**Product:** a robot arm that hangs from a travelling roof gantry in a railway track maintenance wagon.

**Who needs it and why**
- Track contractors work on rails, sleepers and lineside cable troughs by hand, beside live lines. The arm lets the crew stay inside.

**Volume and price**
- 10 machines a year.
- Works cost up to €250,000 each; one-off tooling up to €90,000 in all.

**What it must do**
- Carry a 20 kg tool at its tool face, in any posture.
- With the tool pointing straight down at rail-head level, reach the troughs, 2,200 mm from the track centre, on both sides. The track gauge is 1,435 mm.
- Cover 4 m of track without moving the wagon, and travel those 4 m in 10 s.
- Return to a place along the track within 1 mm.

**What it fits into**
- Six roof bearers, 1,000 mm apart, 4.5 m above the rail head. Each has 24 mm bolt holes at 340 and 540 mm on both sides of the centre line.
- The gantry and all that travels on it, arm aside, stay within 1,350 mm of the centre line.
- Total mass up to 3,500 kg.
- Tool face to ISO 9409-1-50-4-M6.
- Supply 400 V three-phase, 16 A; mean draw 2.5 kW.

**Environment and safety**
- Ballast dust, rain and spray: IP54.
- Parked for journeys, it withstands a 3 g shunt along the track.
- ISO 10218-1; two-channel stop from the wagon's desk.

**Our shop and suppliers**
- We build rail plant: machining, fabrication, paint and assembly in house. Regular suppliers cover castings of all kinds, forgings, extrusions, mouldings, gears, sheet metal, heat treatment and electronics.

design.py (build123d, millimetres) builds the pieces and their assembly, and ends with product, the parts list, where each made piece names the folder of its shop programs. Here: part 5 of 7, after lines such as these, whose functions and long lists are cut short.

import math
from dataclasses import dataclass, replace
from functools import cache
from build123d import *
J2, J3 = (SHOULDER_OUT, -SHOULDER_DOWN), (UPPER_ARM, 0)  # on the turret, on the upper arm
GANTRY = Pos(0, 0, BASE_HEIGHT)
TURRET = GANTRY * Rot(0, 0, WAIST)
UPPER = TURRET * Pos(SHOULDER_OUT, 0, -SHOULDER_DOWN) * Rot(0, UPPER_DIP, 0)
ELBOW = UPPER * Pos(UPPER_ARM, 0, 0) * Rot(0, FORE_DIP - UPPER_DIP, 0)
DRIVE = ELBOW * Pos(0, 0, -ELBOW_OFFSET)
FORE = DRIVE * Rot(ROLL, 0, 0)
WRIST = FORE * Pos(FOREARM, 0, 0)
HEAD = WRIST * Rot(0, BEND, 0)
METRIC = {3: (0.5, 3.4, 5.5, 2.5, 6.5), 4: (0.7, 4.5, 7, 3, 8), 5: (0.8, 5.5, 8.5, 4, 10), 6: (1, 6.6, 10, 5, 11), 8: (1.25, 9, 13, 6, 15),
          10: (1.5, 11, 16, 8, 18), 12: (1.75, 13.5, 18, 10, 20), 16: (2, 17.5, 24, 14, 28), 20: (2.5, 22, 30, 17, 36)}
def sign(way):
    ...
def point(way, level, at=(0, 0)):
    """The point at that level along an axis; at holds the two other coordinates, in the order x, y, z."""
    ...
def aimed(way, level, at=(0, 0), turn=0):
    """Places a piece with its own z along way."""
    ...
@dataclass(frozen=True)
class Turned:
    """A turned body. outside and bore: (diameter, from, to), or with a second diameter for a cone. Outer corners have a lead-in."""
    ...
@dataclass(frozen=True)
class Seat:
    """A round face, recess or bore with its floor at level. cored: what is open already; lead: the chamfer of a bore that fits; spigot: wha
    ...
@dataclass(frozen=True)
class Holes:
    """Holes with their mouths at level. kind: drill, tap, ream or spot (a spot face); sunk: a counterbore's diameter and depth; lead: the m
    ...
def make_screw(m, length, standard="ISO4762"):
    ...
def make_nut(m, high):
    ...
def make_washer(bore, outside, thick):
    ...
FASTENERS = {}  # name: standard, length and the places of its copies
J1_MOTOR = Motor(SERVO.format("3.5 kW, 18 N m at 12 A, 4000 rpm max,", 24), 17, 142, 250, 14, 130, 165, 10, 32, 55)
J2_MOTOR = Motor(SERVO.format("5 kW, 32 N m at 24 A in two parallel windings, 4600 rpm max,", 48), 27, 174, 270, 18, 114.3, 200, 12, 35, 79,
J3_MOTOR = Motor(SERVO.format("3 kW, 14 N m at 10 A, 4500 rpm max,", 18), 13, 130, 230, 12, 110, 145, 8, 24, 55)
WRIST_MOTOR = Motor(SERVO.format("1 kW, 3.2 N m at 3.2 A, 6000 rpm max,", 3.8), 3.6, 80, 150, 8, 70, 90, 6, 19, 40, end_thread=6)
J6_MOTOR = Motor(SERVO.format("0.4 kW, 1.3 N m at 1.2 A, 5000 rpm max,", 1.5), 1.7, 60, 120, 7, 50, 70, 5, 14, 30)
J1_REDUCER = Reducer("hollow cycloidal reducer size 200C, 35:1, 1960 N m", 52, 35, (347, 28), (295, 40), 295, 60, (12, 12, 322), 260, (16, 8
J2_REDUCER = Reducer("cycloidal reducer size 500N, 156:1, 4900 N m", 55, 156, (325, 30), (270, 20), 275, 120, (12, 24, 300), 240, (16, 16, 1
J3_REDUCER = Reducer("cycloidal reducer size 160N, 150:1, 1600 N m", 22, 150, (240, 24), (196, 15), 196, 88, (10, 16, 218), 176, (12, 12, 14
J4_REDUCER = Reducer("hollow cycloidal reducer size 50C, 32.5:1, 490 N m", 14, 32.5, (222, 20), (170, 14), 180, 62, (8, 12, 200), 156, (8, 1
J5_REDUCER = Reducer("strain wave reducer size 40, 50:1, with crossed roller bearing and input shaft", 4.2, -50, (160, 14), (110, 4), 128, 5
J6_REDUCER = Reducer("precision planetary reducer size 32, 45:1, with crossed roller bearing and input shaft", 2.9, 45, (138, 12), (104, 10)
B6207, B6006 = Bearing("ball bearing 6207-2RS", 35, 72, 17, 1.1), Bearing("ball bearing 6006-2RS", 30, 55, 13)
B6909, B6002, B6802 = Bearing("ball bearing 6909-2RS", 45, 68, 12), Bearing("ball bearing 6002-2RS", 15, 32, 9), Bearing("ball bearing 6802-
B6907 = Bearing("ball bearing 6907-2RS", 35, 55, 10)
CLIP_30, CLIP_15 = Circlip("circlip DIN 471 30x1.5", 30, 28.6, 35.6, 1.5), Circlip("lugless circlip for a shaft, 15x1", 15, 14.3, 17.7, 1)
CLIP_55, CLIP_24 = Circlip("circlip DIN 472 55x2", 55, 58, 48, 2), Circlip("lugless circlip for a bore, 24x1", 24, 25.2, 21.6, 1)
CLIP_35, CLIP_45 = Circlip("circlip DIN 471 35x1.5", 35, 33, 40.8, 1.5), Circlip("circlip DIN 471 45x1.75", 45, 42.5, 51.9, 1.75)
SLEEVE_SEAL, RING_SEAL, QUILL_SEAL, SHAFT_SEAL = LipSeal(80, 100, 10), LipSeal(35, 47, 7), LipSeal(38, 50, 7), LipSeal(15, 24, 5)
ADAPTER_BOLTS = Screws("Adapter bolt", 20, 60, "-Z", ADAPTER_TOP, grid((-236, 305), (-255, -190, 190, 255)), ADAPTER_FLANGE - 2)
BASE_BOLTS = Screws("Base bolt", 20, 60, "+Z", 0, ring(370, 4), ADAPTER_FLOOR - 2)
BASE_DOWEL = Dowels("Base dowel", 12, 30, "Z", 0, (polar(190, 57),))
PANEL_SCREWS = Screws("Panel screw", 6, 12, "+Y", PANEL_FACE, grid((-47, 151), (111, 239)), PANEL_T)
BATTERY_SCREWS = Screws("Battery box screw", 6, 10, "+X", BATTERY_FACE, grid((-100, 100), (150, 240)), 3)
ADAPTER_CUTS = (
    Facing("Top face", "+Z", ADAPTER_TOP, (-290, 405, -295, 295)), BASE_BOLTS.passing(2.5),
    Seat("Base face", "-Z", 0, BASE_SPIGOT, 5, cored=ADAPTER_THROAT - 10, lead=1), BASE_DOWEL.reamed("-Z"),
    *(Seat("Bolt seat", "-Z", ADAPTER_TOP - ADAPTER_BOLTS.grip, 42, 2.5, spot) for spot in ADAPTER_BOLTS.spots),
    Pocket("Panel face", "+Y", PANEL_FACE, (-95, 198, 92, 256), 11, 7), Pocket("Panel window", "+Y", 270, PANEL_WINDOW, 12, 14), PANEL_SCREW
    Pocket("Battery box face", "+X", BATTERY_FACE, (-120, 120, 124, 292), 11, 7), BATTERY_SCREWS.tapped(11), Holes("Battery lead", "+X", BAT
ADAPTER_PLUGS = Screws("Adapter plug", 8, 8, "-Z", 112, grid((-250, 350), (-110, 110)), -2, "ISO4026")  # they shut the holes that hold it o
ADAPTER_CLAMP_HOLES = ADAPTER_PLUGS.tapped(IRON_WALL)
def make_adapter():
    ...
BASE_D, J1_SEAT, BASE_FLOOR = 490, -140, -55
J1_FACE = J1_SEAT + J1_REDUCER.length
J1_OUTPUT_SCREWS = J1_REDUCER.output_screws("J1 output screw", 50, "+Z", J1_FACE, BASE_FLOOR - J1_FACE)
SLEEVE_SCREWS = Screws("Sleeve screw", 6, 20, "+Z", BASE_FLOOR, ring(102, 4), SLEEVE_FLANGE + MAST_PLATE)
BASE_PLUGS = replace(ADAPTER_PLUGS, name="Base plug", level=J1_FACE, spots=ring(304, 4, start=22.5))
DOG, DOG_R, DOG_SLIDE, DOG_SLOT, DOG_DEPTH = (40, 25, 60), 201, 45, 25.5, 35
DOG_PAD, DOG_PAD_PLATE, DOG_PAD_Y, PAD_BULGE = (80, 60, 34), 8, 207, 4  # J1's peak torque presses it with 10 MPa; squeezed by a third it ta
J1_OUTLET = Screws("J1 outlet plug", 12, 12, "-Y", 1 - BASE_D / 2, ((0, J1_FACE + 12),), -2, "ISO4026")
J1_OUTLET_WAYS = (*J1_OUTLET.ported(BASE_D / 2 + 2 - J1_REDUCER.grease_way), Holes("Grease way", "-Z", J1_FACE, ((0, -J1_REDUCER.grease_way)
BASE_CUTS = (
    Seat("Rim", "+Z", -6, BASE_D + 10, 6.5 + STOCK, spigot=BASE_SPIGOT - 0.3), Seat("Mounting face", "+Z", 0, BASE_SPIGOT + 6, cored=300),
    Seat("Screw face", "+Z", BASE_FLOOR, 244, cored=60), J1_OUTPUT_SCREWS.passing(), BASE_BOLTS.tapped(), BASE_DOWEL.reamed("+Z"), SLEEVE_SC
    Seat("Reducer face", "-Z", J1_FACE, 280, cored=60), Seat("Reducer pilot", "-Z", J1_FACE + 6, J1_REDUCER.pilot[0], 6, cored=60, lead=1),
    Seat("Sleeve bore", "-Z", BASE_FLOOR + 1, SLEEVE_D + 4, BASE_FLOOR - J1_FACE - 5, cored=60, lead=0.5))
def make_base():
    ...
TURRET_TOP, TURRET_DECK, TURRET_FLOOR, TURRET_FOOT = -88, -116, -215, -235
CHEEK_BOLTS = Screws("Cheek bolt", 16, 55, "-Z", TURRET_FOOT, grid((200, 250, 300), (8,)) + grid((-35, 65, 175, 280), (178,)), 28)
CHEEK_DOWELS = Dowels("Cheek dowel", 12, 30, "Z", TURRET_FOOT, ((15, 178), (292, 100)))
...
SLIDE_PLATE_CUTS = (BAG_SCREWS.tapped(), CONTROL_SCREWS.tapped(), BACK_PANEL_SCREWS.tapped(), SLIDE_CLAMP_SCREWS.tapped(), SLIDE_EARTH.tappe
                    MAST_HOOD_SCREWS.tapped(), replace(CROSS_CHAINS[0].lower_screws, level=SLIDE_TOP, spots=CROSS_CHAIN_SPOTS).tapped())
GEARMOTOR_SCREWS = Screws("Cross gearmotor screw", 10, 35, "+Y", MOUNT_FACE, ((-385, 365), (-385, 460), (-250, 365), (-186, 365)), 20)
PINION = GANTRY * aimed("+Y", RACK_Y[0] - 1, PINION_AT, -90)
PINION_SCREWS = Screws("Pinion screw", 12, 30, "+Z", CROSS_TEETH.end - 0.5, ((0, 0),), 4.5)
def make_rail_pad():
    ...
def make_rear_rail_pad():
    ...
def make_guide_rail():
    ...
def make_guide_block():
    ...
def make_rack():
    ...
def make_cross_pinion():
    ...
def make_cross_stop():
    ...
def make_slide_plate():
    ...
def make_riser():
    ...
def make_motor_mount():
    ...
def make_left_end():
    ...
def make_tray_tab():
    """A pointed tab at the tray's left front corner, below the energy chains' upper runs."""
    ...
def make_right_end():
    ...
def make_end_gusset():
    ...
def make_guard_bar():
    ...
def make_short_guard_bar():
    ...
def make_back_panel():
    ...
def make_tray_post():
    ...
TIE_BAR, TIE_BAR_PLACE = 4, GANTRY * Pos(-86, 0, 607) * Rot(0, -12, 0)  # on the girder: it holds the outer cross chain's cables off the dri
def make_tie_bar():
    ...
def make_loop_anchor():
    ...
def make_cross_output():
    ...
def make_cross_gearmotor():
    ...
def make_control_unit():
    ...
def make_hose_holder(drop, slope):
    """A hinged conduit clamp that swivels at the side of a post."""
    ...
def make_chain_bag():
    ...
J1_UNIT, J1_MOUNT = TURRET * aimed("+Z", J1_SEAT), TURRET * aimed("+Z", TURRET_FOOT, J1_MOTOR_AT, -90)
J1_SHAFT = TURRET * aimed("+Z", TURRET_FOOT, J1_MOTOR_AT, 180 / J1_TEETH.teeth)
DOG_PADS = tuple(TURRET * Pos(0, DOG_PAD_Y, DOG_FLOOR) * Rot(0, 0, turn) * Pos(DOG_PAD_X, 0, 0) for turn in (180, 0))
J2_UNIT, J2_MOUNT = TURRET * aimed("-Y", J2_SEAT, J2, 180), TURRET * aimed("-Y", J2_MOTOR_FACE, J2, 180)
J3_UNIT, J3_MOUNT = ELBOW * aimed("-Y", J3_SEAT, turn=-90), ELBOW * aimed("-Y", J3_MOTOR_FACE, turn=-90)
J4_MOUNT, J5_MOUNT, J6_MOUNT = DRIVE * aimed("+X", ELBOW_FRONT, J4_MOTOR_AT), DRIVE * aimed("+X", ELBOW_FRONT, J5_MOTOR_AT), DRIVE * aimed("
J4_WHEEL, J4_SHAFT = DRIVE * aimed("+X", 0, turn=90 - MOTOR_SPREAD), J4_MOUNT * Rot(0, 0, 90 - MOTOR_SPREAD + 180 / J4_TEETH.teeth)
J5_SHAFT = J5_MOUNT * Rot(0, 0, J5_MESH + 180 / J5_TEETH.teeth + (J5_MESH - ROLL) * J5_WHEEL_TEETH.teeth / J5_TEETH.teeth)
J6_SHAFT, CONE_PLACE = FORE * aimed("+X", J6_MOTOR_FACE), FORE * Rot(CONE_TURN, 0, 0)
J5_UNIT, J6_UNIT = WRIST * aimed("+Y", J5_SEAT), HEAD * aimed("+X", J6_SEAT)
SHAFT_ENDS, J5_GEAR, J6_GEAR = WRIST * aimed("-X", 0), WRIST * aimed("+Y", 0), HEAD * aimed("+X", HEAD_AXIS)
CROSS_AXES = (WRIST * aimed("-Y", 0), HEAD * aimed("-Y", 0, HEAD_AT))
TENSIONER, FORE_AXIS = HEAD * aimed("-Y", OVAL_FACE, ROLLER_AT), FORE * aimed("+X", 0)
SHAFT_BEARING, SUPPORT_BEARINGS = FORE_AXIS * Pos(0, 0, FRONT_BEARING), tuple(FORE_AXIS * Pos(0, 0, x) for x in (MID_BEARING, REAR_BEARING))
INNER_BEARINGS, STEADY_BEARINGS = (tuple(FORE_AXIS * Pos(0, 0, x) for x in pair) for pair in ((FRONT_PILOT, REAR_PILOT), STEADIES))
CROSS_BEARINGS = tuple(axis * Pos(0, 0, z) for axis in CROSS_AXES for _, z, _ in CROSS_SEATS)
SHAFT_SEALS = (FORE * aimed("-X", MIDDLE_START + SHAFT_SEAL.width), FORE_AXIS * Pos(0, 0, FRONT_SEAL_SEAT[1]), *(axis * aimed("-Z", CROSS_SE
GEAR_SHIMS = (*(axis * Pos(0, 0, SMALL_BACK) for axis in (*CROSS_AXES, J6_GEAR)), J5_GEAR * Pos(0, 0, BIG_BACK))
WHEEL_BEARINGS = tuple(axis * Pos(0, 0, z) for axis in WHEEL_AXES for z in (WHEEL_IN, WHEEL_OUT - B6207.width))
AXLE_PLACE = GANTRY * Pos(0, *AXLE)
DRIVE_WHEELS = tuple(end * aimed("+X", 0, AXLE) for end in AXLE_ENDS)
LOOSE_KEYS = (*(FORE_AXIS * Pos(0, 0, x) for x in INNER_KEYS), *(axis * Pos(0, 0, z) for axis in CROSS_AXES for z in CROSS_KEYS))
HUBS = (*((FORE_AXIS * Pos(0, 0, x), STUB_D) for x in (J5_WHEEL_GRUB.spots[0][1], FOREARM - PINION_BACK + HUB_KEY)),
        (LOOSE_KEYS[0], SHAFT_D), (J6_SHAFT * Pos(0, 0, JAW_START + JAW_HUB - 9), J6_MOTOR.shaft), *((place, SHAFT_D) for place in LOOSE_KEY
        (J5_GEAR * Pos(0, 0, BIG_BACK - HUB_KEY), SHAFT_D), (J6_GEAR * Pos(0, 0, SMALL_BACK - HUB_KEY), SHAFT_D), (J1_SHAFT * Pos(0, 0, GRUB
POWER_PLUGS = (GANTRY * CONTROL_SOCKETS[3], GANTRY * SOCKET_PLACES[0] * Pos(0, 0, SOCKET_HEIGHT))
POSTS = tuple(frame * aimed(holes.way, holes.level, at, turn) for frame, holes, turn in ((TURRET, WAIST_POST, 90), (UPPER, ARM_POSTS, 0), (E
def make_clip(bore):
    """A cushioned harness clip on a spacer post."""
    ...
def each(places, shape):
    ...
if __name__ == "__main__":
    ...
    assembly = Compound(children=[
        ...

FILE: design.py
        *each(ROLLER_BLOCKS, make_roller_block()),  # Roller block
        *each(INNER_BLOCKS, make_inner_roller_block()),  # Inner roller block
        *each(CORNERS, make_bracket_pin()),  # Bracket pin
        TURNS[0] * make_rail_pad(),  # Rail pad-1
        TURNS[1] * make_rear_rail_pad(),  # Rear rail pad-1
        *each(DRIVE_ARMS, make_drive_arm()),  # Drive arm
        *each([GANTRY * Pos(x + step, 0, 0) for x, _ in SPRING_SPOTS for step in (-LUG_GAP / 2 - LUG_T, LUG_GAP / 2)], make_rocker_lug()),  # Rocker lug
        *each([pivot * aimed(way, sign(way) * ARM_T / 2) for pivot in PIVOTS for way in ("+Z", "-Z")], ROCKER_BUSH.body()),  # Rocker bush
        *each([pivot * Pos(0, 0, LUG_GAP / 2 + LUG_T - PIVOT_LENGTH / 2) for pivot in PIVOTS], make_rocker_pin()),  # Rocker pin
        *each([pivot * aimed("-Z", -LUG_GAP / 2 - LUG_T) for pivot in PIVOTS], make_washer(PIVOT_D + 0.1, 28, 1)),  # Rocker shim
        *each([pivot * aimed("-Z", LUG_GAP / 2 + LUG_T - PIVOT_LENGTH) for pivot in PIVOTS], make_nut(16, 14.8)),  # Rocker nut
        *each([GANTRY * aimed("-Y", GIRDER_FRONT, at) for at in SPRING_SPOTS], make_jack_pad()),  # Jack pad
        *JACK_SCREWS.on(GANTRY),  # Jack screw
        *each([GANTRY * aimed("-Y", GIRDER_FRONT - JACK_PAD, at) for at in SPRING_SPOTS], make_nut(16, 8)),  # Jack nut
        *each([GANTRY * aimed(way, y, at) for way, y in zip(("+Y", "-Y"), SPRING_ENDS) for at in SPRING_SPOTS], make_spring_seat()),  # Spring seat
        *SEAT_SCREWS.on(GANTRY),  # Spring seat screw
        *each([GANTRY * aimed("+Y", SPRING_ENDS[0], at) for at in SPRING_SPOTS], make_washer(SPRING_D / 2, SPRING_D, SPRING_FITTED)),  # Tyre spring
        GANTRY * make_torque_arm(),  # Torque arm-1
        GANTRY * aimed("-X", GEARBOX_X[0] - 2, TORQUE_AT) * make_washer(24, TORQUE_BUSH + 0.4, TORQUE_T),  # Torque bush-1
        GANTRY * aimed("-X", GEARBOX_X[0], TORQUE_AT) * make_washer(16.3, 24, TORQUE_SLEEVE),  # Torque bush sleeve-1
        GANTRY * make_chain_post(),  # Chain post-1
        GANTRY * make_post_head(),  # Post head-1
        GANTRY * make_distance_sensor(),  # Distance sensor-1
        *SENSOR_SCREWS.on(GANTRY),  # Sensor screw
        GANTRY * make_loop_anchor(),  # Loop anchor-1
        TIE_BAR_PLACE * make_tie_bar(),  # Tie bar-1
        *each(WHEEL_AXES, make_wheel_pin()),  # Wheel pin
        *each(WHEEL_AXES, make_running_wheel()),  # Running wheel
        *each(WHEEL_BEARINGS, B6207.rings()[0]),  # Wheel bearing inner
        *each(WHEEL_BEARINGS, B6207.rings()[1]),  # Wheel bearing outer
        *each(WHEEL_AXES, make_wheel_spacer()),  # Wheel spacer
        *each([*(axis * Pos(0, 0, z) for z in (WHEEL_IN - 4, PIN_END) for axis in WHEEL_AXES), PINION * Pos(0, 0, CROSS_TEETH.end)], make_washer(13.5, 44, 4)),  # End washer
        *WHEEL_SCREWS.on(*WHEEL_AXES),  # Wheel screw
        *PIN_SCREWS.on(*WHEEL_AXES),  # Wheel pin screw
        *each(ROLLERS, make_roller_stud()),  # Roller stud
        *each(ROLLERS, make_roller_ring()),  # Roller ring
        *each([axis * aimed("-Z", -ROLLER_WALL) for axis in ROLLERS], make_nut(20, 10)),  # Roller nut
        GANTRY * make_drive_beam(),  # Drive beam-1
        GANTRY * make_upper_rib(),  # Upper rib-1
        GANTRY * make_lower_rib(),  # Lower rib-1
        *BEAM_BOLTS.on(*AXLE_ENDS),  # Drive beam bolt
        *each([GANTRY * aimed("-Y", BUFFER_HOLES.level, at) for at in BUFFER_HOLES.spots], make_front_buffer()),  # Front buffer
        *each(AXLE_ENDS, make_wheel_hood()),  # Wheel hood
        *HOOD_SCREWS.on(*AXLE_ENDS),  # Hood screw
        *each(FLANGE_BEARINGS, make_flange_bearing()),  # Flange bearing
        *each(FLANGE_BEARINGS, bearing_insert(0)),  # Flange bearing insert
        *FLANGE_BEARING_SCREWS.on(*AXLE_ENDS),  # Flange bearing screw
        GANTRY * make_travel_gearmotor(),  # Travel gearmotor-1
        DRIVE_WHEELS[0] * make_hollow_shaft(),  # Travel hollow shaft-1
        GANTRY * aimed("-X", GEARBOX_X[0] - TORQUE_SLEEVE, TORQUE_AT) * make_washer(17, 50, TORQUE_WASHER),  # Torque arm washer-1
        *TORQUE_SCREWS.on(GANTRY),  # Torque arm screw
        *each(AXLE_COLLARS, make_axle_collar()),  # Axle collar
        *AXLE_COLLAR_SCREWS.on(*AXLE_COLLARS),  # Axle collar screw
        AXLE_PLACE * make_drive_axle(),  # Drive axle-1
        *each([DRIVE_WHEELS[0] * Pos(0, 0, x) for x in AXLE_KEYS], make_key(AXLE_D)),  # Axle key
        *each([wheel * Pos(0, 0, AXLE_END) for wheel in DRIVE_WHEELS], make_washer(13.5, 65, AXLE_SCREWS[0].grip)),  # Axle washer
        *each(DRIVE_WHEELS, make_wheel_hub()),  # Drive wheel hub
        *each(DRIVE_WHEELS, make_tyre()),  # Drive tyre
        *HUB_SCREWS.on(*DRIVE_WHEELS),  # Hub screw
        *[screw for screws in AXLE_SCREWS for screw in screws.on(AXLE_PLACE)],  # Axle screw
        GANTRY * make_terminal_box(),  # Terminal box-1
        *BOX_SCREWS.on(GANTRY),  # Terminal box screw
        *each(TURNS, make_guide_rail()),  # Guide rail
        *RAIL_SCREWS.on(*TURNS),  # Rail screw
        GANTRY * make_rack(),  # Rack-1
        *RACK_SCREWS.on(GANTRY),  # Rack screw
        *each(CROSS_STOPS, make_cross_stop()),  # Cross stop
        *CROSS_STOP_SCREWS.on(*CROSS_STOPS),  # Cross stop screw
        GANTRY * make_slide_plate(),  # Slide plate-1
        *each(BLOCKS, make_riser()),  # Riser
        *each(BLOCKS, make_guide_block()),  # Guide block
        *BLOCK_SCREWS.on(*BLOCKS),  # Block screw
        GANTRY * make_motor_mount(),  # Motor mount-1
        GANTRY * make_left_end(),  # Left end-1
        GANTRY * make_tray_tab(),  # Tray tab-1
        GANTRY * make_right_end(),  # Right end-1
        GANTRY * make_end_gusset(),  # End gusset-1
        GANTRY * make_guard_bar(),  # Guard bar-1
        GANTRY * make_short_guard_bar(),  # Short guard bar-1
        GANTRY * make_tray_post(),  # Tray post-1
        GANTRY * make_back_panel(),  # Back panel-1
        *BACK_PANEL_SCREWS.on(GANTRY),  # Back panel screw
        GANTRY * make_cross_gearmotor(),  # Cross gearmotor-1
        PINION * make_cross_output(),  # Cross output shaft-1
        *GEARMOTOR_SCREWS.on(GANTRY),  # Cross gearmotor screw
        PINION * make_cross_pinion(),  # Cross pinion-1
        *PINION_SCREWS.on(PINION),  # Pinion screw
        GANTRY * make_control_unit(),  # Control unit-1
        *CONTROL_SCREWS.on(GANTRY),  # Control unit screw
        HOSE_HOLDERS[0] * make_hose_holder(*HOSE_EYES[0]),  # Upper hose holder-1
        HOSE_HOLDERS[1] * make_hose_holder(*HOSE_EYES[1]),  # Lower hose holder-1
        GANTRY * make_chain_bag(),  # Chain bag-1
        *BAG_SCREWS.on(GANTRY),  # Bag screw
        GANTRY * make_adapter(),  # Adapter-1
        *ADAPTER_BOLTS.on(GANTRY),  # Adapter bolt
        *ADAPTER_PLUGS.on(GANTRY),  # Adapter plug
        GANTRY * make_connector_panel(),  # Connector panel-1
        *PANEL_SCREWS.on(GANTRY),  # Panel screw
        GANTRY * SOCKET_PLACES[0] * make_power_socket(),  # Power socket-1
        GANTRY * SOCKET_PLACES[1] * make_panel_socket(SOCKET_SPANS[1]),  # Signal socket-1
        *each(POWER_PLUGS, make_power_plug()),  # Power plug
        *LOCKING_SCREWS.on(*POWER_PLUGS),  # Plug locking screw
        *SOCKET_SCREWS.on(GANTRY),  # Socket screw
        *each([BOARD * Pos(*at, -STANDOFF) for at in BOARD_HOLES], Turned("Z", ((4.2, 0, STANDOFF),), ((3, 0, STANDOFF),), 0).body()),  # Standoff
        BOARD * make_encoder_board(),  # Encoder board-1
        *BOARD_SCREWS.on(BOARD),  # Board screw
        GANTRY * make_battery_box(),  # Battery box-1
        *BATTERY_SCREWS.on(GANTRY),  # Battery box screw
        GANTRY * make_mast_foot(),  # Mast foot-1
        GANTRY * make_mast_tube(),  # Mast tube-1
        GANTRY * make_mast_cap(),  # Mast cap-1
        *each([GANTRY * aimed("+Z", MAST_TOP, at) for at in MAST_EYES.spots], GROMMET.body()),  # Mast grommet
        GANTRY * make_mast_hood_flange(),  # Mast hood flange-1
        GANTRY * make_mast_hood(),  # Mast hood-1
        GANTRY * make_mast_hood_lid(),  # Mast hood lid-1
        *MAST_HOOD_SCREWS.on(GANTRY),  # Mast hood screw
        GANTRY * make_base(),  # Base-1
        *BASE_BOLTS.on(GANTRY),  # Base bolt
        *BASE_PLUGS.on(GANTRY),  # Base plug
        *J1_OUTLET.on(GANTRY),  # J1 outlet plug
        *BASE_DOWEL.on(GANTRY, "+Z"),  # Base dowel
        GANTRY * make_cable_sleeve(),  # Cable sleeve-1
        *SLEEVE_SCREWS.on(GANTRY),  # Sleeve screw
        GANTRY * aimed("+Z", J1_SEAT) * J1_REDUCER.carrier(),  # J1 reducer carrier-1
        *J1_OUTPUT_SCREWS.on(GANTRY),  # J1 output screw
        J1_UNIT * J1_REDUCER.case(),  # J1 reducer case-1
        *J1_CASE_SCREWS.on(TURRET),  # J1 case screw
        J1_UNIT * J1_REDUCER.input(J1_INPUT_HOLES.level, holes=J1_INPUT_HOLES),  # J1 reducer input-1
        TURRET * make_centre_gear(),  # Centre gear-1
        *CENTRE_GEAR_SCREWS.on(TURRET),  # Centre gear screw
        TURRET * make_turret(),  # Turret-1
        TURRET * Pos(0, DOG_R, DOG_FLOOR) * make_stop_dog(),  # Stop dog-1
        *each(DOG_PADS, make_dog_pad(DOG_PAD_PLATE, DOG_PAD_PLATE + DOG_PAD[0])),  # J1 stop pad
        *each(DOG_PADS, make_dog_pad(0, DOG_PAD_PLATE)),  # J1 stop plate
        TURRET * Pos(0, 0, TURRET_FOOT) * SLEEVE_SEAL.body(),  # Sleeve seal-1
        *J1_PLUGS.on(TURRET),  # J1 grease plug
        J1_MOUNT * J1_MOTOR.stator(),  # J1 motor-1
        J1_MOUNT * J1_MOTOR.encoder(),  # J1 encoder-1
        J1_SHAFT * J1_MOTOR.rotor(),  # J1 rotor-1
        J1_SHAFT * make_j1_pinion(),  # J1 pinion-1
        *J1_MOTOR_SCREWS.on(TURRET),  # J1 motor screw
        TURRET * make_shoulder_cheek(),  # Shoulder cheek-1
        *CHEEK_BOLTS.on(TURRET),  # Cheek bolt
        *CHEEK_DOWELS.on(TURRET, "-Z"),  # Cheek dowel
        *J2_PLUGS.on(TURRET),  # J2 grease plug
        J2_MOUNT * J2_MOTOR.stator(),  # J2 motor-1
        J2_MOUNT * J2_MOTOR.encoder(),  # J2 encoder-1
        J2_MOUNT * J2_MOTOR.rotor(),  # J2 rotor-1
        *J2_MOTOR_SCREWS.on(TURRET),  # J2 motor screw
        J2_UNIT * J2_REDUCER.case(),  # J2 reducer case-1
        J2_UNIT * J2_REDUCER.input(J2_SEAT - J2_MOTOR_FACE + 7, J2_MOTOR),  # J2 reducer input-1
        UPPER * aimed("-Y", J2_SEAT) * J2_REDUCER.carrier(),  # J2 reducer carrier-1
        *J2_CASE_SCREWS.on(TURRET),  # J2 case screw
        TURRET * make_guard_ring(),  # Guard ring-1
        *GUARD_SCREWS.on(TURRET),  # Guard ring screw
        *each(J2_STOP.places(TURRET, J2_STOP_SCREWS), J2_STOP.pad(J2_STOP_SCREWS)),  # J2 stop buffer
        *J2_STOP_SCREWS.on(TURRET),  # J2 stop screw
        TURRET * make_shoulder_plate(),  # Shoulder plate-1
        *SHOULDER_PLATE_SCREWS.on(TURRET),  # Shoulder plate screw
        TURRET * make_shoulder_cover(),  # Shoulder cover-1
        *SHOULDER_COVER_SCREWS.on(TURRET),  # Shoulder cover screw
        POSTS[0] * make_clip(WAIST_TRUNK),  # Waist clip-1
        *each(POSTS[1:], make_clip(ARM_TRUNK)),  # Arm clip
        UPPER * make_upper_arm(),  # Upper arm-1
        UPPER * aimed("-Y", J2_OUTLET.level) * make_j2_clamp_ring(),  # J2 clamp ring-1
        *J2_OUTPUT_SCREWS.on(UPPER),  # J2 output screw
        *J2_OUTLET.on(UPPER),  # J2 outlet plug
        UPPER * make_hub_lid(),  # Hub lid-1
        *HUB_LID_SCREWS.on(UPPER),  # Hub lid screw
        UPPER * make_arm_cover(),  # Arm cover-1
        *ARM_COVER_SCREWS.on(UPPER),  # Arm cover screw
        UPPER * aimed("-Y", J3_SEAT, J3) * J3_REDUCER.carrier(),  # J3 reducer carrier-1
        UPPER * aimed("-Y", J3_OUTLET.level, J3) * make_j3_clamp_ring(),  # J3 clamp ring-1
        *J3_OUTPUT_SCREWS.on(UPPER),  # J3 output screw
        *J3_OUTLET.on(UPPER),  # J3 outlet plug
        UPPER * J3_DOG * make_j3_stop_dog(),  # J3 stop dog-1
        *J3_DOG_SCREWS.on(UPPER * J3_DOG),  # J3 dog screw
        *J3_DOG_DOWEL.on(UPPER * J3_DOG, "+Z"),  # J3 dog dowel
        J3_UNIT * J3_REDUCER.case(),  # J3 reducer case-1
        J3_UNIT * J3_REDUCER.input(J3_SEAT - J3_MOTOR_FACE + 7, J3_MOTOR),  # J3 reducer input-1
        *J3_CASE_SCREWS.on(ELBOW),  # J3 case screw
        ELBOW * make_elbow_housing(),  # Elbow housing-1
        *J3_PLUGS.on(ELBOW),  # J3 grease plug
        J3_MOUNT * J3_MOTOR.stator(),  # J3 motor-1
        J3_MOUNT * J3_MOTOR.encoder(),  # J3 encoder-1
        J3_MOUNT * J3_MOTOR.rotor(),  # J3 rotor-1
        *J3_MOTOR_SCREWS.on(ELBOW),  # J3 motor screw
        *each([ELBOW * aimed("-Y", pad.floor, *pad.screw.spots, pad.angle - 90 * pad.way) for pad in J3_PADS], make_j3_stop_buffer()),  # J3 stop buffer
        *[screw for pad in J3_PADS for screw in pad.screw.on(ELBOW)],  # J3 stop screw
        ELBOW * make_elbow_plate(),  # Elbow plate-1
        *ELBOW_PLATE_SCREWS.on(ELBOW),  # Elbow plate screw
        ELBOW * make_elbow_cover(),  # Elbow cover-1
        *ELBOW_COVER_SCREWS.on(ELBOW),  # Elbow cover screw
        ELBOW * make_hatch_lid(),  # Hatch lid-1
        *HATCH_SCREWS.on(ELBOW),  # Hatch screw
        DRIVE * make_gear_case(),  # Gear case-1

        *CASE_BOLTS.on(DRIVE),  # Gear case bolt
        *[plug.on(DRIVE)[0] for plug in J4_PLUGS],  # J4 grease plug
        *J4_DRAIN.on(DRIVE),  # J4 drain plug
        *HOUSING_DOWELS.on(DRIVE, "-X"),  # Gear case dowel
        DRIVE * make_motor_plate(),  # Motor plate-1
        *MOTOR_PLATE_SCREWS.on(DRIVE),  # Motor plate screw
        *each((J4_MOUNT, J5_MOUNT), WRIST_MOTOR.stator()),  # Wrist motor
        *each((J4_MOUNT, J5_MOUNT), WRIST_MOTOR.encoder()),  # Wrist encoder
        *each((J4_SHAFT, J5_SHAFT), WRIST_MOTOR.rotor()),  # Wrist rotor
        *J4_MOTOR_SCREWS.on(DRIVE),  # J4 motor screw
        *J5_MOTOR_SCREWS.on(DRIVE),  # J5 motor screw
        J6_MOUNT * J6_MOTOR.stator(),  # J6 motor-1
        J6_MOUNT * J6_MOTOR.encoder(),  # J6 encoder-1
        J6_SHAFT * J6_MOTOR.rotor(),  # J6 rotor-1
        DRIVE * make_motor_spacer(),  # Motor spacer-1
        *J6_MOTOR_SCREWS.on(DRIVE),  # J6 motor screw
        J6_SHAFT * Pos(0, 0, JAW_START) * make_coupling_hub(J6_MOTOR.shaft, 90),  # Motor coupling hub-1
        J6_SHAFT * Pos(0, 0, JAW_START) * make_coupling_spider(),  # Coupling spider-1
        FORE * aimed("-X", INNER_START + JAW_HUB) * make_coupling_hub(SHAFT_D, 0),  # Shaft coupling hub-1
        J4_SHAFT * make_j4_pinion(),  # J4 pinion-1
        J4_WHEEL * make_j4_gear(),  # J4 gear-1
        *J4_GEAR_SCREWS.on(J4_WHEEL),  # J4 gear screw
        J4_WHEEL * Pos(0, 0, J4_SEAT) * J4_REDUCER.input(J4_INPUT_HOLES.level, holes=J4_INPUT_HOLES),  # J4 reducer input-1
        DRIVE * aimed("+X", J4_SEAT) * J4_REDUCER.case(),  # J4 reducer case-1
        FORE * aimed("+X", J4_SEAT) * J4_REDUCER.carrier(),  # J4 reducer carrier-1
        *J4_CASE_SCREWS.on(DRIVE),  # J4 case screw
        J5_SHAFT * make_j5_pinion(),  # J5 pinion-1
        *each([shaft * Pos(0, 0, PINION_BORE[2]) for shaft in (J4_SHAFT, J5_SHAFT)], make_washer(6.6, PINION_RECESS - 1, ROTOR_WASHER)),  # Rotor washer
        *ROTOR_SCREWS.on(J4_SHAFT, J5_SHAFT),  # Rotor screw
        FORE_AXIS * make_j5_gear(),  # J5 gear-1
        FORE * make_output_ring(),  # Output ring-1
        FORE * aimed("-X", RING_SEAL_SEAT[2]) * RING_SEAL.body(),  # Ring seal-1
        FORE_AXIS * Pos(0, 0, REAR_BEARING + B6907.width) * CLIP_55.body(),  # Ring circlip-1
        *J4_OUTPUT_SCREWS.on(FORE),  # J4 output screw
        FORE * make_forearm_collar(),  # Forearm collar-1
        *FOREARM_SCREWS.on(FORE),  # Forearm screw
        FORE * make_forearm_tube(),  # Forearm tube-1
        *each([FORE * aimed("-Z", -TUBE_D / 2, (x, 0)) for x in LUG_PLACES], make_forearm_lug()),  # Forearm lug
        CONE_PLACE * make_forearm_cone(),  # Forearm cone-1
        FORE * make_shaft_support(),  # Shaft support-1
        FORE_AXIS * Pos(0, 0, SUPPORT_RING) * make_support_ring(),  # Support O-ring-1
        *[screw for screws in SUPPORT_SCREWS for screw in screws.on(FORE)],  # Support screw
        CONE_PLACE * make_quill(),  # Quill-1
        FORE_AXIS * Pos(0, 0, QUILL_SEAL_BACK) * QUILL_SEAL.body(),  # Quill seal-1
        *QUILL_SCREWS.on(CONE_PLACE),  # Quill screw
        FORE * make_middle_shaft(),  # Middle shaft-1
        FORE * make_rear_stub(),  # Rear stub-1
        FORE * make_front_stub(),  # Front stub-1
        *each(SHAFT_SEALS, SHAFT_SEAL.body()),  # Shaft seal
        *each([FORE_AXIS * Pos(0, 0, x) for x in MID_CLIPS], CLIP_35.body()),  # Support circlip
        *each([FORE_AXIS * Pos(0, 0, x) for x in STUB_KEYS], make_key(STUB_D)),  # Stub key
        *each([FORE_AXIS * Pos(0, 0, x) for x in STUB_CLIPS], CLIP_30.body()),  # Stub circlip
        FORE_AXIS * Pos(0, 0, FRONT_CLIP) * CLIP_55.body(),  # Quill circlip-1
        FORE_AXIS * Pos(0, 0, PILOT_CLIP) * CLIP_24.body(),  # Pilot circlip-1
        SHAFT_ENDS * Pos(0, 0, PINION_BACK) * make_washer(STUB_D + 0.1, 42, SHIM),  # Mitre shim-1
        SHAFT_BEARING * B6006.rings()[0],  # Shaft bearing inner-1
        SHAFT_BEARING * B6006.rings()[1],  # Shaft bearing outer-1
        *each(SUPPORT_BEARINGS, B6907.rings()[0]),  # Support bearing inner
        *each(SUPPORT_BEARINGS, B6907.rings()[1]),  # Support bearing outer
        FORE * make_inner_shaft(),  # Inner shaft-1
        *each(STEADY_BEARINGS, B6802.rings()[0]),  # Steady bearing inner
        *each(STEADY_BEARINGS, B6802.rings()[1]),  # Steady bearing outer
        *each(STEADY_BEARINGS, STEADY_RING.body()),  # Steady ring
        *each([FORE_AXIS * Pos(0, 0, x) for x in STEADY_CLIPS], CLIP_15.body()),  # Steady circlip
        SHAFT_ENDS * Pos(0, 0, SMALL_BACK) * make_washer(SHAFT_D + 0.1, 17.5, PINION_SPACER),  # Mitre spacer-1
        FORE_AXIS * Pos(0, 0, INNER_END + 0.5) * make_washer(5.3, 18, SHAFT_END_WASHER),  # Shaft end washer-1
        *SHAFT_END_SCREW.on(FORE),  # Shaft end screw
        *each(INNER_BEARINGS, B6802.rings()[0]),  # Pilot bearing inner
        *each(INNER_BEARINGS, B6802.rings()[1]),  # Pilot bearing outer
        SHAFT_ENDS * J5_MITRE_IN.body(),  # J5 mitre pinion-1
        J5_GEAR * J5_MITRE_OUT.body(),  # J5 mitre gear-1
        *each((SHAFT_ENDS, J6_GEAR), J6_MITRE_IN.body()),  # J6 mitre pinion
        *each(CROSS_AXES, J6_MITRE_OUT.body()),  # J6 mitre gear
        *each(GEAR_SHIMS, make_gear_shim()),  # Gear shim
        *each(LOOSE_KEYS, make_key(SHAFT_D)),  # Key
        *each([place * aimed("-X", -d / 2 - 5) for place, d in HUBS], make_screw(4, 5, "ISO4026")),  # Set screw
        WRIST * make_wrist_body(),  # Wrist body-1
        *WRIST_SCREWS.on(FORE),  # Wrist screw
        *[plug.on(WRIST)[0] for plug in J5_PLUGS],  # J5 grease plug
        J5_UNIT * J5_REDUCER.case(),  # J5 reducer case-1
        J5_UNIT * J5_REDUCER.input(-27, shoulder=BIG_BACK + SHIM - J5_SEAT),  # J5 wave generator-1
        HEAD * aimed("+Y", J5_SEAT) * J5_REDUCER.carrier(),  # J5 flexspline-1
        *J5_CASE_SCREWS.on(WRIST),  # J5 case screw
        *each(CROSS_AXES, make_trunnion()),  # Trunnion
        *TRUNNION_SCREWS.on(*CROSS_AXES),  # Trunnion screw
        *each(CROSS_AXES, make_cross_shaft()),  # Cross shaft
        *each(CROSS_BEARINGS, B6002.rings()[0]),  # Cross bearing inner
        *each(CROSS_BEARINGS, B6002.rings()[1]),  # Cross bearing outer
        *each([axis * Pos(0, 0, TRUNNION_END) for axis in CROSS_AXES], WRIST_PULLEY.body()),  # Wrist pulley
        HEAD * aimed("-Y", -TRUNNION_END) * WRIST_PULLEY.belt(),  # J6 belt-1
        TENSIONER * make_belt_roller_core(),  # Belt roller core-1
        TENSIONER * make_belt_roller(),  # Belt roller-1
        *BELT_ROLLER_SCREW.on(HEAD),  # Belt roller screw
        WRIST * aimed("-Y", CHEEK_IN) * B6909.rings()[0],  # Cheek bearing inner-1
        WRIST * aimed("-Y", CHEEK_IN) * B6909.rings()[1],  # Cheek bearing outer-1
        CROSS_AXES[0] * Pos(0, 0, CHEEK_CLIP) * CLIP_45.body(),  # Cheek circlip-1
        HEAD * make_drive_cheek(),  # Drive cheek-1
        *J5_OUTPUT_SCREWS.on(HEAD),  # J5 output screw
        *DRIVE_CHEEK_SCREWS.on(HEAD),  # Drive cheek screw
        *DRIVE_CHEEK_DOWELS.on(HEAD, "+Y"),  # Drive cheek dowel
        HEAD * make_wrist_lid(),  # Wrist lid-1
        *WRIST_LID_SCREWS.on(HEAD),  # Wrist lid screw
        HEAD * make_wrist_head(),  # Wrist head-1
        *[plug.on(HEAD)[0] for plug in J6_PLUGS],  # J6 grease plug
        HEAD * make_belt_cheek(),  # Belt cheek-1
        *BELT_CHEEK_SCREWS.on(HEAD),  # Belt cheek screw
        *BELT_CHEEK_DOWELS.on(HEAD, "-Y"),  # Belt cheek dowel
        HEAD * make_belt_cover(),  # Belt cover-1
        *BELT_COVER_SCREWS.on(HEAD),  # Belt cover screw
        J6_UNIT * J6_REDUCER.case(),  # J6 reducer case-1
        J6_UNIT * J6_REDUCER.input(-53, shoulder=HEAD_AXIS + SMALL_BACK + SHIM - J6_SEAT),  # J6 reducer input-1
        J6_UNIT * J6_REDUCER.carrier(),  # J6 reducer carrier-1
        HEAD * make_j6_guard(),  # J6 guard-1
        *J6_CASE_SCREWS.on(HEAD),  # J6 case screw
        HEAD * make_tool_flange(),  # Tool flange-1
        *J6_OUTPUT_SCREWS.on(HEAD),  # J6 output screw
        *FLANGE_DOWEL.on(HEAD, "+X"),  # Flange dowel
        HEAD * make_tool_coupling(),  # Tool coupling-1
        HEAD * make_tool_plate(),  # Tool plate-1
        HEAD * make_lock_bolt(),  # Coupling lock-1
        *COUPLING_SCREWS.on(HEAD),  # Tool coupling screw
        HEAD * make_output_nose(),  # Output nose-1
        *NOSE_SCREWS.on(HEAD),  # Nose screw
        HEAD * aimed("-X", NOSE_BACK, PARKING_PIN_AT) * make_stud_knob(*PARKING_PIN, 10, 12),  # Parking pin-1
    ])

    # ------------------------------------------------------------ pieces
    def copies(*names):
        """Copies by name: a set of fasteners gives all of its own, ("Riser", 1, 2) those numbers, any other name its first."""
        found = []
        for name in names:
            name, *numbers = name if isinstance(name, tuple) else (name,)
            found += [name] if name[0] == "@" else [f"{name}-{k}" for k in numbers or upto(len(FASTENERS[name][2]) if name in FASTENERS else 1)]
        return found

    def upto(last, first=1):
        return range(first, last + 1)

    def made(material, finish, *names):
        return {name: dict(folder=name.lower().replace(" ", "_"), material=material, finish=finish) for name in names}

    def bought(text, finish="steel", kg=None, holes=(), material="steel", **more):
        threads = [thread for set_of in holes for thread in set_of.threads()]
        return dict(bought=text, finish=finish, material=material, **dict(grams=round(1000 * kg)) if kg else {}, **dict(threads=threads) if threads else {}, **more)

    def stud(m, length, plain=0, pitch=None):
        return [{"male": True, "d": m, "pitch": pitch or METRIC[m][0], "from": [0, 0, -plain], "to": [0, 0, -length]}]

    def servo(name, motor):
        return {f"{name} motor": bought(motor.text, "black paint", 0.72 * motor.kg), f"{name} rotor": bought(motor.text, kg=0.25 * motor.kg, holes=motor.end_holes),
                f"{name} encoder": bought(motor.text, "#b5231b plastic", 0.03 * motor.kg, material="PBT-GF30")}

    def reducer(name, unit, output="reducer carrier", source="reducer input", holes=(), finish="blackened steel"):
        return {f"{name} reducer case": bought(unit.text, finish, 0.36 * unit.kg), f"{name} {source}": bought(unit.text, kg=0.04 * unit.kg, holes=holes),
                f"{name} {output}": bought(unit.text, kg=0.6 * unit.kg, holes=[unit.output_holes])}

    YELLOW, RED, DARK, BLACK, WHITE, BLUE = "#e0a200 paint", "#d8261c paint", "#343132 paint", "#19191b paint", "#d2d3d6 paint", "#71859a paint"
    S355, A356, ALLOY = "structural steel S355", "aluminium A356", "aluminium 6061-T6"
    TRAVEL_UNIT = "parallel-shaft geared motor 400 V 1.5 kW, 33:1, 310 N m, with 20 N m brake, absolute encoder and keyed hollow shaft 50"
    CROSS_UNIT = "bevel geared motor 400 V 0.75 kW, 60:1, 190 N m, with 10 N m brake and absolute encoder"
    DRIVE_WHEEL, FLANGE_UNIT, TRACK_ROLLER = "drive wheel 222 x 95, polyurethane tread", "two-bolt flange bearing unit FYTB 50", "stud track roller KRE52, sealed"
    HOSE_NAMES, BLOCK_BUFFER = ("Upper hose holder", "Lower hose holder"), "polyurethane block buffer 60 x 34 x 80, 90 Shore A, bonded to a steel plate"
    TENSION_ROLLER, JAW_COUPLING = "eccentric belt tension roller 40 x 20, sealed", "hub of a backlash-free jaw coupling size 14, 12 N m, bore {} with keyway"
    TOOL_CHANGER, TORQUE_UNIT = "manual tool changer for ISO 9409-1-50, with a self-locking cross bolt", "polyurethane torque arm bush 36 x 20 on a steel sleeve 16 x 24"
    BEARINGS = {"Wheel bearing": B6207, "Shaft bearing": B6006, "Support bearing": B6907, "Steady bearing": B6802, "Pilot bearing": B6802, "Cross bearing": B6002, "Cheek bearing": B6909}
    pieces = {
        **made(S355, WHITE, "Lower flange", "Beam web", "Upper flange", "Beam tie", "End stop", "Chain guide", "Lock keeper"),
        **made(S355, RED, "Cross girder", "Side girder", "Girder cap", "End pad", "Pad rim", "Wheel plate", "Bracket side", "Roller block", "Rail pad", "Drive arm", "Torque arm",
               "Chain post", "Loop anchor", "Drive beam", "Upper rib", "Lower rib", "Cross stop", "Slide plate", "Riser", "Motor mount", "Left end", "Right end", "End gusset",
               "Inner roller block", "Bracket pin", "Rocker lug", "Jack pad", "Post head", "Tie bar", "Tray post", "Mast hood", "Mast hood flange", "Mast hood lid",
               "Outer wheel plate", "Rear rail pad", "Drop stop", "Lock post", "Lock guide", "Tray tab"),
        **made(S355, YELLOW, "Guard bar", "Short guard bar"), **made("mild steel S235", RED, "Wheel hood"), **made("steel DC01", WHITE, "Back panel"), **made("galvanised steel DX51D", "zinc steel", "Chain tray"),
        **made("mild steel S235", DARK, "Connector panel"), **made(S355, DARK, "Mast foot", "Mast tube", "Mast cap"),
        **made("steel C45", "steel", "Rack", "Middle shaft", "Rear stub", "Front stub", "Cross shaft"), **made("steel C45", "zinc steel", "Spring seat", "Stop dog", "J3 stop dog"), **made("alloy steel 42CrMo4", "zinc steel", "Wheel pin", "Lock pin"),
        **made("steel C45", "blackened steel", "J2 clamp ring", "J3 clamp ring", "Running wheel", "Wheel spacer", "Cross pinion", "Cable sleeve", "Trunnion", "Tool flange"),
        **made("hardened shaft steel", "steel", "Drive axle", "Inner shaft"), **made("case-hardening steel 16MnCr5", "steel", "Centre gear", "J1 pinion", "J4 pinion", "J4 gear", "J5 pinion", "J5 gear"),
        **made("cast iron", DARK, "Adapter"), **made("ductile iron", BLACK, "Base"), **made("ductile iron", YELLOW, "Turret", "Shoulder cheek"), **made(A356, BLACK, "Guard ring"),
        **made(A356, YELLOW, "Shoulder cover", "Upper arm", "Arm cover", "Elbow housing", "Elbow cover", "Gear case", "Wrist body", "Wrist head", "Drive cheek", "Belt cover", "Output nose"),
        **made("aluminium 5052-H32", YELLOW, "Shoulder plate", "Elbow plate", "Hub lid", "Hatch lid", "Wrist lid"),
        **made(ALLOY, YELLOW, "Motor plate", "Forearm collar", "Forearm tube", "Forearm cone", "Forearm lug", "Belt cheek"),
        **made(ALLOY, BLACK, "Output ring", "J6 guard"), **made(ALLOY, "aluminium", "Motor spacer", "Shaft support", "Quill"),
        **made("FR4", "green", "Encoder board"),
        **servo("J1", J1_MOTOR), **servo("J2", J2_MOTOR), **servo("J3", J3_MOTOR), **servo("Wrist", WRIST_MOTOR), **servo("J6", J6_MOTOR),
        **reducer("J1", J1_REDUCER, holes=[J1_INPUT_HOLES]), **reducer("J2", J2_REDUCER), **reducer("J3", J3_REDUCER), **reducer("J4", J4_REDUCER, holes=[J4_INPUT_HOLES]),
        **reducer("J5", J5_REDUCER, "flexspline", "wave generator", finish=YELLOW), **reducer("J6", J6_REDUCER),
        **{f"{name} {part}": bought(bearing.text) for name, bearing in BEARINGS.items() for part in ("inner", "outer")},
        **{name: dict(bought=standard, finish="steel" if standard.startswith("ISO2338") else RED if name == PAD_SCREWS.name else "zinc flake steel") for name, (standard, _, _) in FASTENERS.items()},
        **{name: bought(f"hardened and ground Zerol mitre gear, module {m.module}, {m.teeth} teeth, bore {m.bore} with keyway", holes=[m.grub])
           for name, m in (("J5 mitre pinion", J5_MITRE_IN), ("J5 mitre gear", J5_MITRE_OUT), ("J6 mitre pinion", J6_MITRE_IN), ("J6 mitre gear", J6_MITRE_OUT))},
        **{name: bought(clip.text, "blackened steel", material="spring steel", flexible=True)
           for name, clip in (("Stub circlip", CLIP_30), ("Steady circlip", CLIP_15), ("Quill circlip", CLIP_55), ("Pilot circlip", CLIP_24),
                              ("Ring circlip", CLIP_55), ("Support circlip", CLIP_35), ("Cheek circlip", CLIP_45))},
        "Wrist pulley": bought(f"toothed pulley HTD 5M, {WRIST_PULLEY.teeth} teeth, bore {SHAFT_D} with keyway", holes=[WRIST_PULLEY.grub]),
        "J6 belt": bought("toothed belt HTD 435-5M-15, polyurethane with steel cords", "black rubber", material="TPU"),
        "Belt roller core": bought(TENSION_ROLLER), "Belt roller": bought(TENSION_ROLLER),
        "Motor coupling hub": bought(JAW_COUPLING.format(J6_MOTOR.shaft), "aluminium", holes=[coupling_grub(J6_MOTOR.shaft)], material=ALLOY),
        "Shaft coupling hub": bought(JAW_COUPLING.format(SHAFT_D), "aluminium", holes=[coupling_grub(SHAFT_D)], material=ALLOY),
        "Coupling spider": bought("spider for jaw coupling size 14, 98 Shore A", "#b5231b plastic", material="TPU"),
        "Key": bought("parallel key DIN 6885-3 A 5x3x12"), "Stub key": bought("parallel key DIN 6885 A 8x7x18"), "Axle key": bought("parallel key DIN 6885 A 14x9x50"),
        "Steady ring": bought("bearing damping ring 24x30x7, NBR 90", "black rubber", material="rubber NBR"),
        "Mitre shim": bought("shim ring DIN 988 30x42x0.5"), "Mitre spacer": bought("ground spacer ring 15x17.5x3, in steps of 0.05"), "Shaft end washer": bought("large washer 5.3x18x1.6"),
        "Gear shim": bought("shim ring 15x20 with keyway, chosen from 0.1 to 1 in steps of 0.05"), "Rotor washer": bought("shaft end washer 6.6x25x3"),
        "Support O-ring": bought("O-ring 55x2, NBR 70", "black rubber", material="rubber NBR"), "Torque arm washer": bought("large washer ISO 7093 M16", "zinc steel"),
        "Axle collar": bought("slit clamp collar 50x78x19", "blackened steel", holes=[AXLE_COLLAR_SCREWS.tapped(20)]),
        "Set screw": dict(bought="ISO4026 M4x5"), "Lock washer": bought("serrated lock washer DIN 6798 A 6.4", "zinc steel"),
        "End washer": bought("large washer ISO 7094 M12", "zinc steel"), "Standoff": dict(bought=f"STANDOFF M3x{STANDOFF}"),
        "Stop buffer": bought("cellular polyurethane crane buffer 80 x 80, 400 J, with M12 stud", "black rubber", material="TPU", threads=stud(12, 18)),
        "Front buffer": bought("polyurethane crane buffer 56 x 80 with M12 stud", "#d8261c plastic", material="TPU", threads=stud(12, 12)),
        "Cross buffer": bought("polyurethane buffer 60 x 60 with M10 stud", "black rubber", material="TPU", threads=stud(10, 15)),
        **{name: bought(f"polyurethane stop pad {size}, 90 Shore A", "black rubber", material="TPU")
           for name, size in (("J2 stop buffer", f"{J2_STOP.wide} x {J2_STOP.thick} x {J2_STOP.high}"), ("J3 stop buffer", "45 x 40 x 45"))},
        "J1 stop pad": bought(BLOCK_BUFFER, "black rubber", material="TPU"), "J1 stop plate": bought(BLOCK_BUFFER, "zinc steel"),
        "Tyre spring": bought("die spring ISO 10243 heavy, 50 x 102 free length, 405 N/mm", RED, 0.6, material="spring steel"),
        "Rocker pin": bought("shoulder screw ISO 7379 20x60, M16", "zinc flake steel", threads=stud(16, PIVOT_LENGTH / 2 + 27, PIVOT_LENGTH / 2)),
        "Rocker shim": bought("shim ring DIN 988 20x28x1"), "Rocker nut": dict(bought="ISO4032 M16", finish="zinc flake steel"), "Jack nut": dict(bought="ISO4035 M16", finish="zinc flake steel"),
        "Rocker bush": bought("flanged plain bush 20x23x15, bronze with PTFE lining", "bronze", material="phosphor bronze"),
        "Torque bush": bought(TORQUE_UNIT, "black rubber", material="TPU"), "Torque bush sleeve": bought(TORQUE_UNIT), "Axle washer": bought("shaft end washer 13.5x65x6", "zinc steel"),
        **{name: bought(f"energy chain {c.wide} x {c.high}, R{CHAIN_RADIUS}, {c.links} links of {c.pitch}, with its lower bracket", "black plastic", material="PA6-GF30")
           for name, c in zip(("Supply chain", "Control chain", "Travel chain"), (LONG_CHAIN, *CROSS_CHAINS))},
        **{name: bought(f"steel end bracket {c.wide} x {c.high} with tie plate", BLACK, holes=[c.upper_screws.tapped(TONGUE_T)]) for name, c in (("Supply chain bracket", LONG_CHAIN), ("Cross chain bracket", CROSS_CHAINS[0]))},
        "Distance sensor": bought("laser distance sensor 24 V 2.4 W, 20 m, 0.5 mm, RS-485, IP65, with lead", "#e8c515 paint", 0.6, [SENSOR_SCREWS.tapped()], "aluminium A380"),
        "Reflector": bought("reflector 100 x 100 on an angle bracket", "zinc steel", 0.6),
        "Roller stud": bought(TRACK_ROLLER, threads=stud(20, 40, 19, 1.5)), "Roller ring": bought(TRACK_ROLLER), "Roller nut": dict(bought="ISO4035 M20x1.5", finish="zinc steel"),
        "Flange bearing": bought(FLANGE_UNIT, DARK, 0.9), "Flange bearing insert": bought(FLANGE_UNIT, kg=0.4),
        "Travel gearmotor": bought(TRAVEL_UNIT, BLUE, 40, [TORQUE_SCREWS.tapped()]), "Travel hollow shaft": bought(TRAVEL_UNIT, kg=4),
        "Cross gearmotor": bought(CROSS_UNIT, BLUE, 28, [GEARMOTOR_SCREWS.tapped()]), "Cross output shaft": bought(CROSS_UNIT, kg=3, holes=[PINION_SCREWS.tapped()]),
        "Drive wheel hub": bought(DRIVE_WHEEL, DARK, 9, [HUB_HOLE]), "Drive tyre": bought(DRIVE_WHEEL, "#94782a rubber", 1.4, material="TPU"),
        "Guide rail": bought(f"profile rail size 35 x {RAIL_LENGTH}"), "Guide block": bought("flanged ball block for profile rail size 35", kg=1.6),
        "Terminal box": bought("terminal box IP65, 230 x 164 x 100, with isolator, 16 A circuit breaker, earth lead and keyed sockets", "#a9adb0 paint", 4),
        "Control unit": bought("eight-axis robot controller 400 V 12 kVA with amplifiers, brake outputs, two-channel stop circuit, safety Ethernet port for pendant and wagon, and earth lead", "#a9adb0 paint", 48, [CONTROL_THREADS]),
        "Chain bag": bought("crane chain bag 200 x 200, coated fabric on a steel rim", "#c4c6cc plastic", 1.2),
        **{name: bought(f"heavy-duty {text}", "#8d9094 paint", kg, holes, "aluminium A380") for name, text, kg, *holes in (
            ("Power socket", "bulkhead connector size 16B, 40 contacts and PE, 16 A 500 V", 0.3, SOCKET_THREADS), ("Power plug", "hood plug size 16B with screw locking and M40 gland for 19 to 28 mm, 40 contacts and PE, 16 A 500 V", 0.35),
            ("Signal socket", "bulkhead connector size 6B, 24 contacts and PE, 10 A 250 V", 0.2))},
        "Battery box": bought("battery box with three alkaline D cells, 4.5 V, 1 A fuse and leads", "#343132 plastic", 0.9, material="ABS"),
        "Sleeve seal": bought(SLEEVE_SEAL.text, "black rubber", material="rubber NBR"),
        **{name: bought(seal.text, "black rubber", material="rubber FKM") for name, seal in (("Ring seal", RING_SEAL), ("Quill seal", QUILL_SEAL), ("Shaft seal", SHAFT_SEAL))},
        "Cable clamp": bought("hinged clamp for conduit 18", "black plastic", material="PP"),
        **{name: bought(f"cushioned cable clip {size} on a spacer post M8", "zinc steel", threads=stud(8, 8)) for name, size in (("Waist clip", round(WAIST_TRUNK)), ("Arm clip", round(ARM_TRUNK)))},
        "Mast grommet": bought(f"slit strain-relief grommet {round(WAIST_TRUNK)} for a {MAST_EYES.d} mm hole", "black rubber", material="rubber EPDM"),
        **{name: bought(f"hinged swivel clamp for conduit 48 on a {drop} mm post M10", "zinc steel", threads=stud(10, 15)) for name, (drop, _) in zip(HOSE_NAMES, HOSE_EYES)},
        "Tool coupling": bought(TOOL_CHANGER, BLACK, 1.3, material=ALLOY), "Tool plate": bought(TOOL_CHANGER, BLACK, 0.8, [NOSE_SCREWS.tapped()], ALLOY), "Coupling lock": bought(TOOL_CHANGER, kg=0.1),
        "Parking pin": bought("tool parking pin {} x {} with M10 stud".format(*PARKING_PIN), YELLOW, 0.12, threads=stud(10, 12)),
    }

    # ------------------------------------------------------------ what is held closer than ISO 2768-mK: pilots and spigots, reducer bores, dowel holes, bearing and seal seats, journals
    def close_fits(features, gears=(), zone=0.1, dowel_zone=0.08):
        """gears: the seats that place a gear, within that zone."""
        inside = lambda feature, depth, at: tuple(point(feature.way, feature.level - sign(feature.way) * depth, at))
        seats = [seat for seat in features if isinstance(seat, Seat)]
        bores = [dict(at=inside(seat, -seat.depth / 2, seat.at), d=seat.d, size="H7", **dict(position=zone) if seat.name in gears else {}) for seat in seats if seat.lead]
        spigots = [dict(at=inside(seat, -3, seat.at), d=seat.spigot, size="h8") for seat in seats if seat.name in ("Rim", "Tip spigot")]
        dowels = [dict(at=inside(holes, 3, at), d=holes.d, size="H7", position=dowel_zone) for holes in features if isinstance(holes, Holes) and holes.kind == "ream" for at in holes.spots]
        return bores + spigots + dowels

    def turned_fits(body, ra=None, **grades):
        """For each ISO grade, the steps that hold it. Their diameters as drawn have the clearance or the interference."""
        return [dict(at=tuple(point(body.axis, start + (end - start) / 4)), d=d, size=size, **dict(ra=ra) if ra else {}) for size, steps in grades.items() for d, start, end in steps]

    def close_faces(*points):
        """The faces that set a mitre gear's depth; its shim takes up what they leave."""
        return [dict(at=at, place=0.05) for at in points]

    held = {
        "Adapter": close_fits(ADAPTER_CUTS), "Base": close_fits(BASE_CUTS), "Turret": close_fits(TURRET_CUTS, ("Motor pilot", "Reducer bore")), "Shoulder cheek": close_fits(CHEEK_CUTS),
        "Upper arm": close_fits(UPPER_ARM_CUTS, dowel_zone=0.3), "Elbow housing": close_fits(ELBOW_CUTS), "Motor plate": close_fits(MOTOR_PLATE_CUTS, ("Motor pilot",)), "Gear case": close_fits(GEAR_CASE_CUTS, ("Reducer bore",)),
        "Forearm collar": close_fits(COLLAR_CUTS), "Forearm cone": close_fits(CONE_CUTS), "Drive cheek": close_fits(DRIVE_CHEEK_CUTS), "Belt cheek": close_fits(BELT_CHEEK_CUTS), "Output nose": close_fits(NOSE_CUTS),
        "Wrist body": close_fits(WRIST_BODY_CUTS, ("Reducer bore", "Trunnion bore", "Quill pilot"), 0.08) + close_faces((0, J5_SEAT, 62), (0, -TRUNNION_FACE, 30), (WRIST_BACK, 0, 60)),
        "Wrist head": close_fits(WRIST_HEAD_CUTS, ("Reducer bore", "Trunnion bore"), 0.08) + close_faces((HEAD_AXIS, -TRUNNION_FACE, 30), (J6_SEAT, 0, 60)),
        "Wheel plate": close_fits([PIN_BORE]), "Outer wheel plate": close_fits([OUTER_PIN_BORE]),
        "Running wheel": turned_fits(WHEEL, JS7=WHEEL.bore[::2]), "Wheel pin": turned_fits(WHEEL_PIN, js6=WHEEL_PIN.outside[:1], h8=WHEEL_PIN.outside[1:]),
        "Lock pin": turned_fits(LOCK_PIN, h9=LOCK_PIN.outside[1:2]),
        "Cable sleeve": turned_fits(SLEEVE, h7=SLEEVE.outside[3:4]) + turned_fits(SLEEVE, 0.4, h9=[SLEEVE_TRACK]),
        "Motor spacer": turned_fits(MOTOR_SPACER, h7=MOTOR_SPACER.outside[1:], H7=MOTOR_SPACER.bore[:1]),
        "Output ring": turned_fits(OUTPUT_RING, h7=OUTPUT_RING.outside[1:], H7=OUTPUT_RING.bore[2:3], H8=[RING_SEAL_SEAT], JS7=OUTPUT_RING.bore[-1:]),
        "Shaft support": turned_fits(SUPPORT, H7=[SUPPORT_SEAT], h9=SUPPORT.outside),
        "Quill": turned_fits(QUILL, h7=QUILL.outside[:1], H8=QUILL.bore[1:2], JS7=QUILL.bore[2:]) + close_faces((QUILL_SEAT, 0, 45), (FRONT_BEARING, 0, 26.5)),
        "Trunnion": turned_fits(TRUNNION, h7=TRUNNION.outside[:1], js6=TRUNNION.outside[-1:], JS7=CROSS_SEATS, H8=[CROSS_SEAL_SEAT]) + close_faces((30, 0, TRUNNION_FACE), (15, 0, CROSS_SEATS[0][2])),
        "Tool flange": turned_fits(TOOL_FLANGE, h8=TOOL_FLANGE.outside[1:], H7=TOOL_FLANGE.bore) + close_fits(TOOL_FLANGE_CUTS),
        "Middle shaft": turned_fits(MIDDLE_SHAFT, JS6=MIDDLE_SHAFT.bore[::4], js6=[(JOURNAL, MID_BEARING, MID_CLIPS[1])]),
        "Inner shaft": turned_fits(INNER_SHAFT, 0.4, h7=INNER_LANDS), "Cross shaft": turned_fits(CROSS_SHAFT, 0.4, js6=CROSS_SHAFT.outside),
        "Rear stub": turned_fits(REAR_STUB, JS7=[REAR_SEAT], js6=[REAR_STUB.outside[0], REAR_SPIGOT]) + turned_fits(REAR_STUB, 0.4, js6=[SLIDING_JOURNAL]),
        "Front stub": turned_fits(FRONT_STUB, JS7=FRONT_STUB.bore[-1:], H8=[FRONT_SEAL_SEAT], js6=FRONT_STUB.outside[::3]) + turned_fits(FRONT_STUB, 0.4, h9=[QUILL_TRACK]),
        "J4 pinion": turned_fits(J4_PINION, H6=[PINION_BORE]), "J5 pinion": turned_fits(J5_PINION, H6=[PINION_BORE]),
        **{name: turned_fits(blank, H6=blank.bore[-1:]) for name, blank in (("Centre gear", CENTRE_GEAR), ("J1 pinion", J1_PINION), ("J4 gear", J4_GEAR), ("J5 gear", J5_WHEEL))}}
    tolerances = {**{name: dict(general="ISO 2768-mK", features=features) for name, features in held.items()}, "together": [["Wrist head", "Belt cheek"]]}

    # ------------------------------------------------------------ what moves as one
    CARRIAGE_WELDS = [
        *((("Side girder", k), ("Cross girder", g)) for k in (1, 2) for g in (1, 2)),
        *((("Girder cap", k), ("Cross girder", g)) for k, g in zip(upto(4), (1, 2, 2, 1))),
        *((("End pad", k), ("Cross girder", (k + 1) // 2)) for k in upto(4)), *((("Pad rim", k), ("End pad", k)) for k in upto(4)),
        *(((name, k), ("Cross girder", g)) for name in ("Wheel plate", "Outer wheel plate") for k, g in zip(upto(4), (1, 2, 2, 1))),
        *((("Bracket side", k), (name, (k + 1) // 2)) for k in upto(8) for name in ("Wheel plate", "Outer wheel plate")),
        *((("Drop stop", k), ("Bracket side", n)) for k, n in zip(upto(4), (1, 4, 5, 8))), *((("Lock post", k), (name, k)) for k in (1, 2) for name in ("Side girder", "Lock guide")),
        *((("Roller block", k), ("Side girder", (k + 1) // 2)) for k in upto(4)), ("Rail pad", "Cross girder"), ("Rear rail pad", ("Cross girder", 2)),
        *((("Bracket pin", k), ("Cross girder", g)) for k, g in zip(upto(4), (1, 2, 2, 1))), *((("Inner roller block", k), ("Cross girder", k)) for k in (1, 2)), ("Post head", "Chain post"),
        *((name, "Cross girder") for name in (*(("Rocker lug", k) for k in upto(4)), ("Jack pad", 1), ("Jack pad", 2), "Chain post", "Loop anchor", "Tie bar"))]
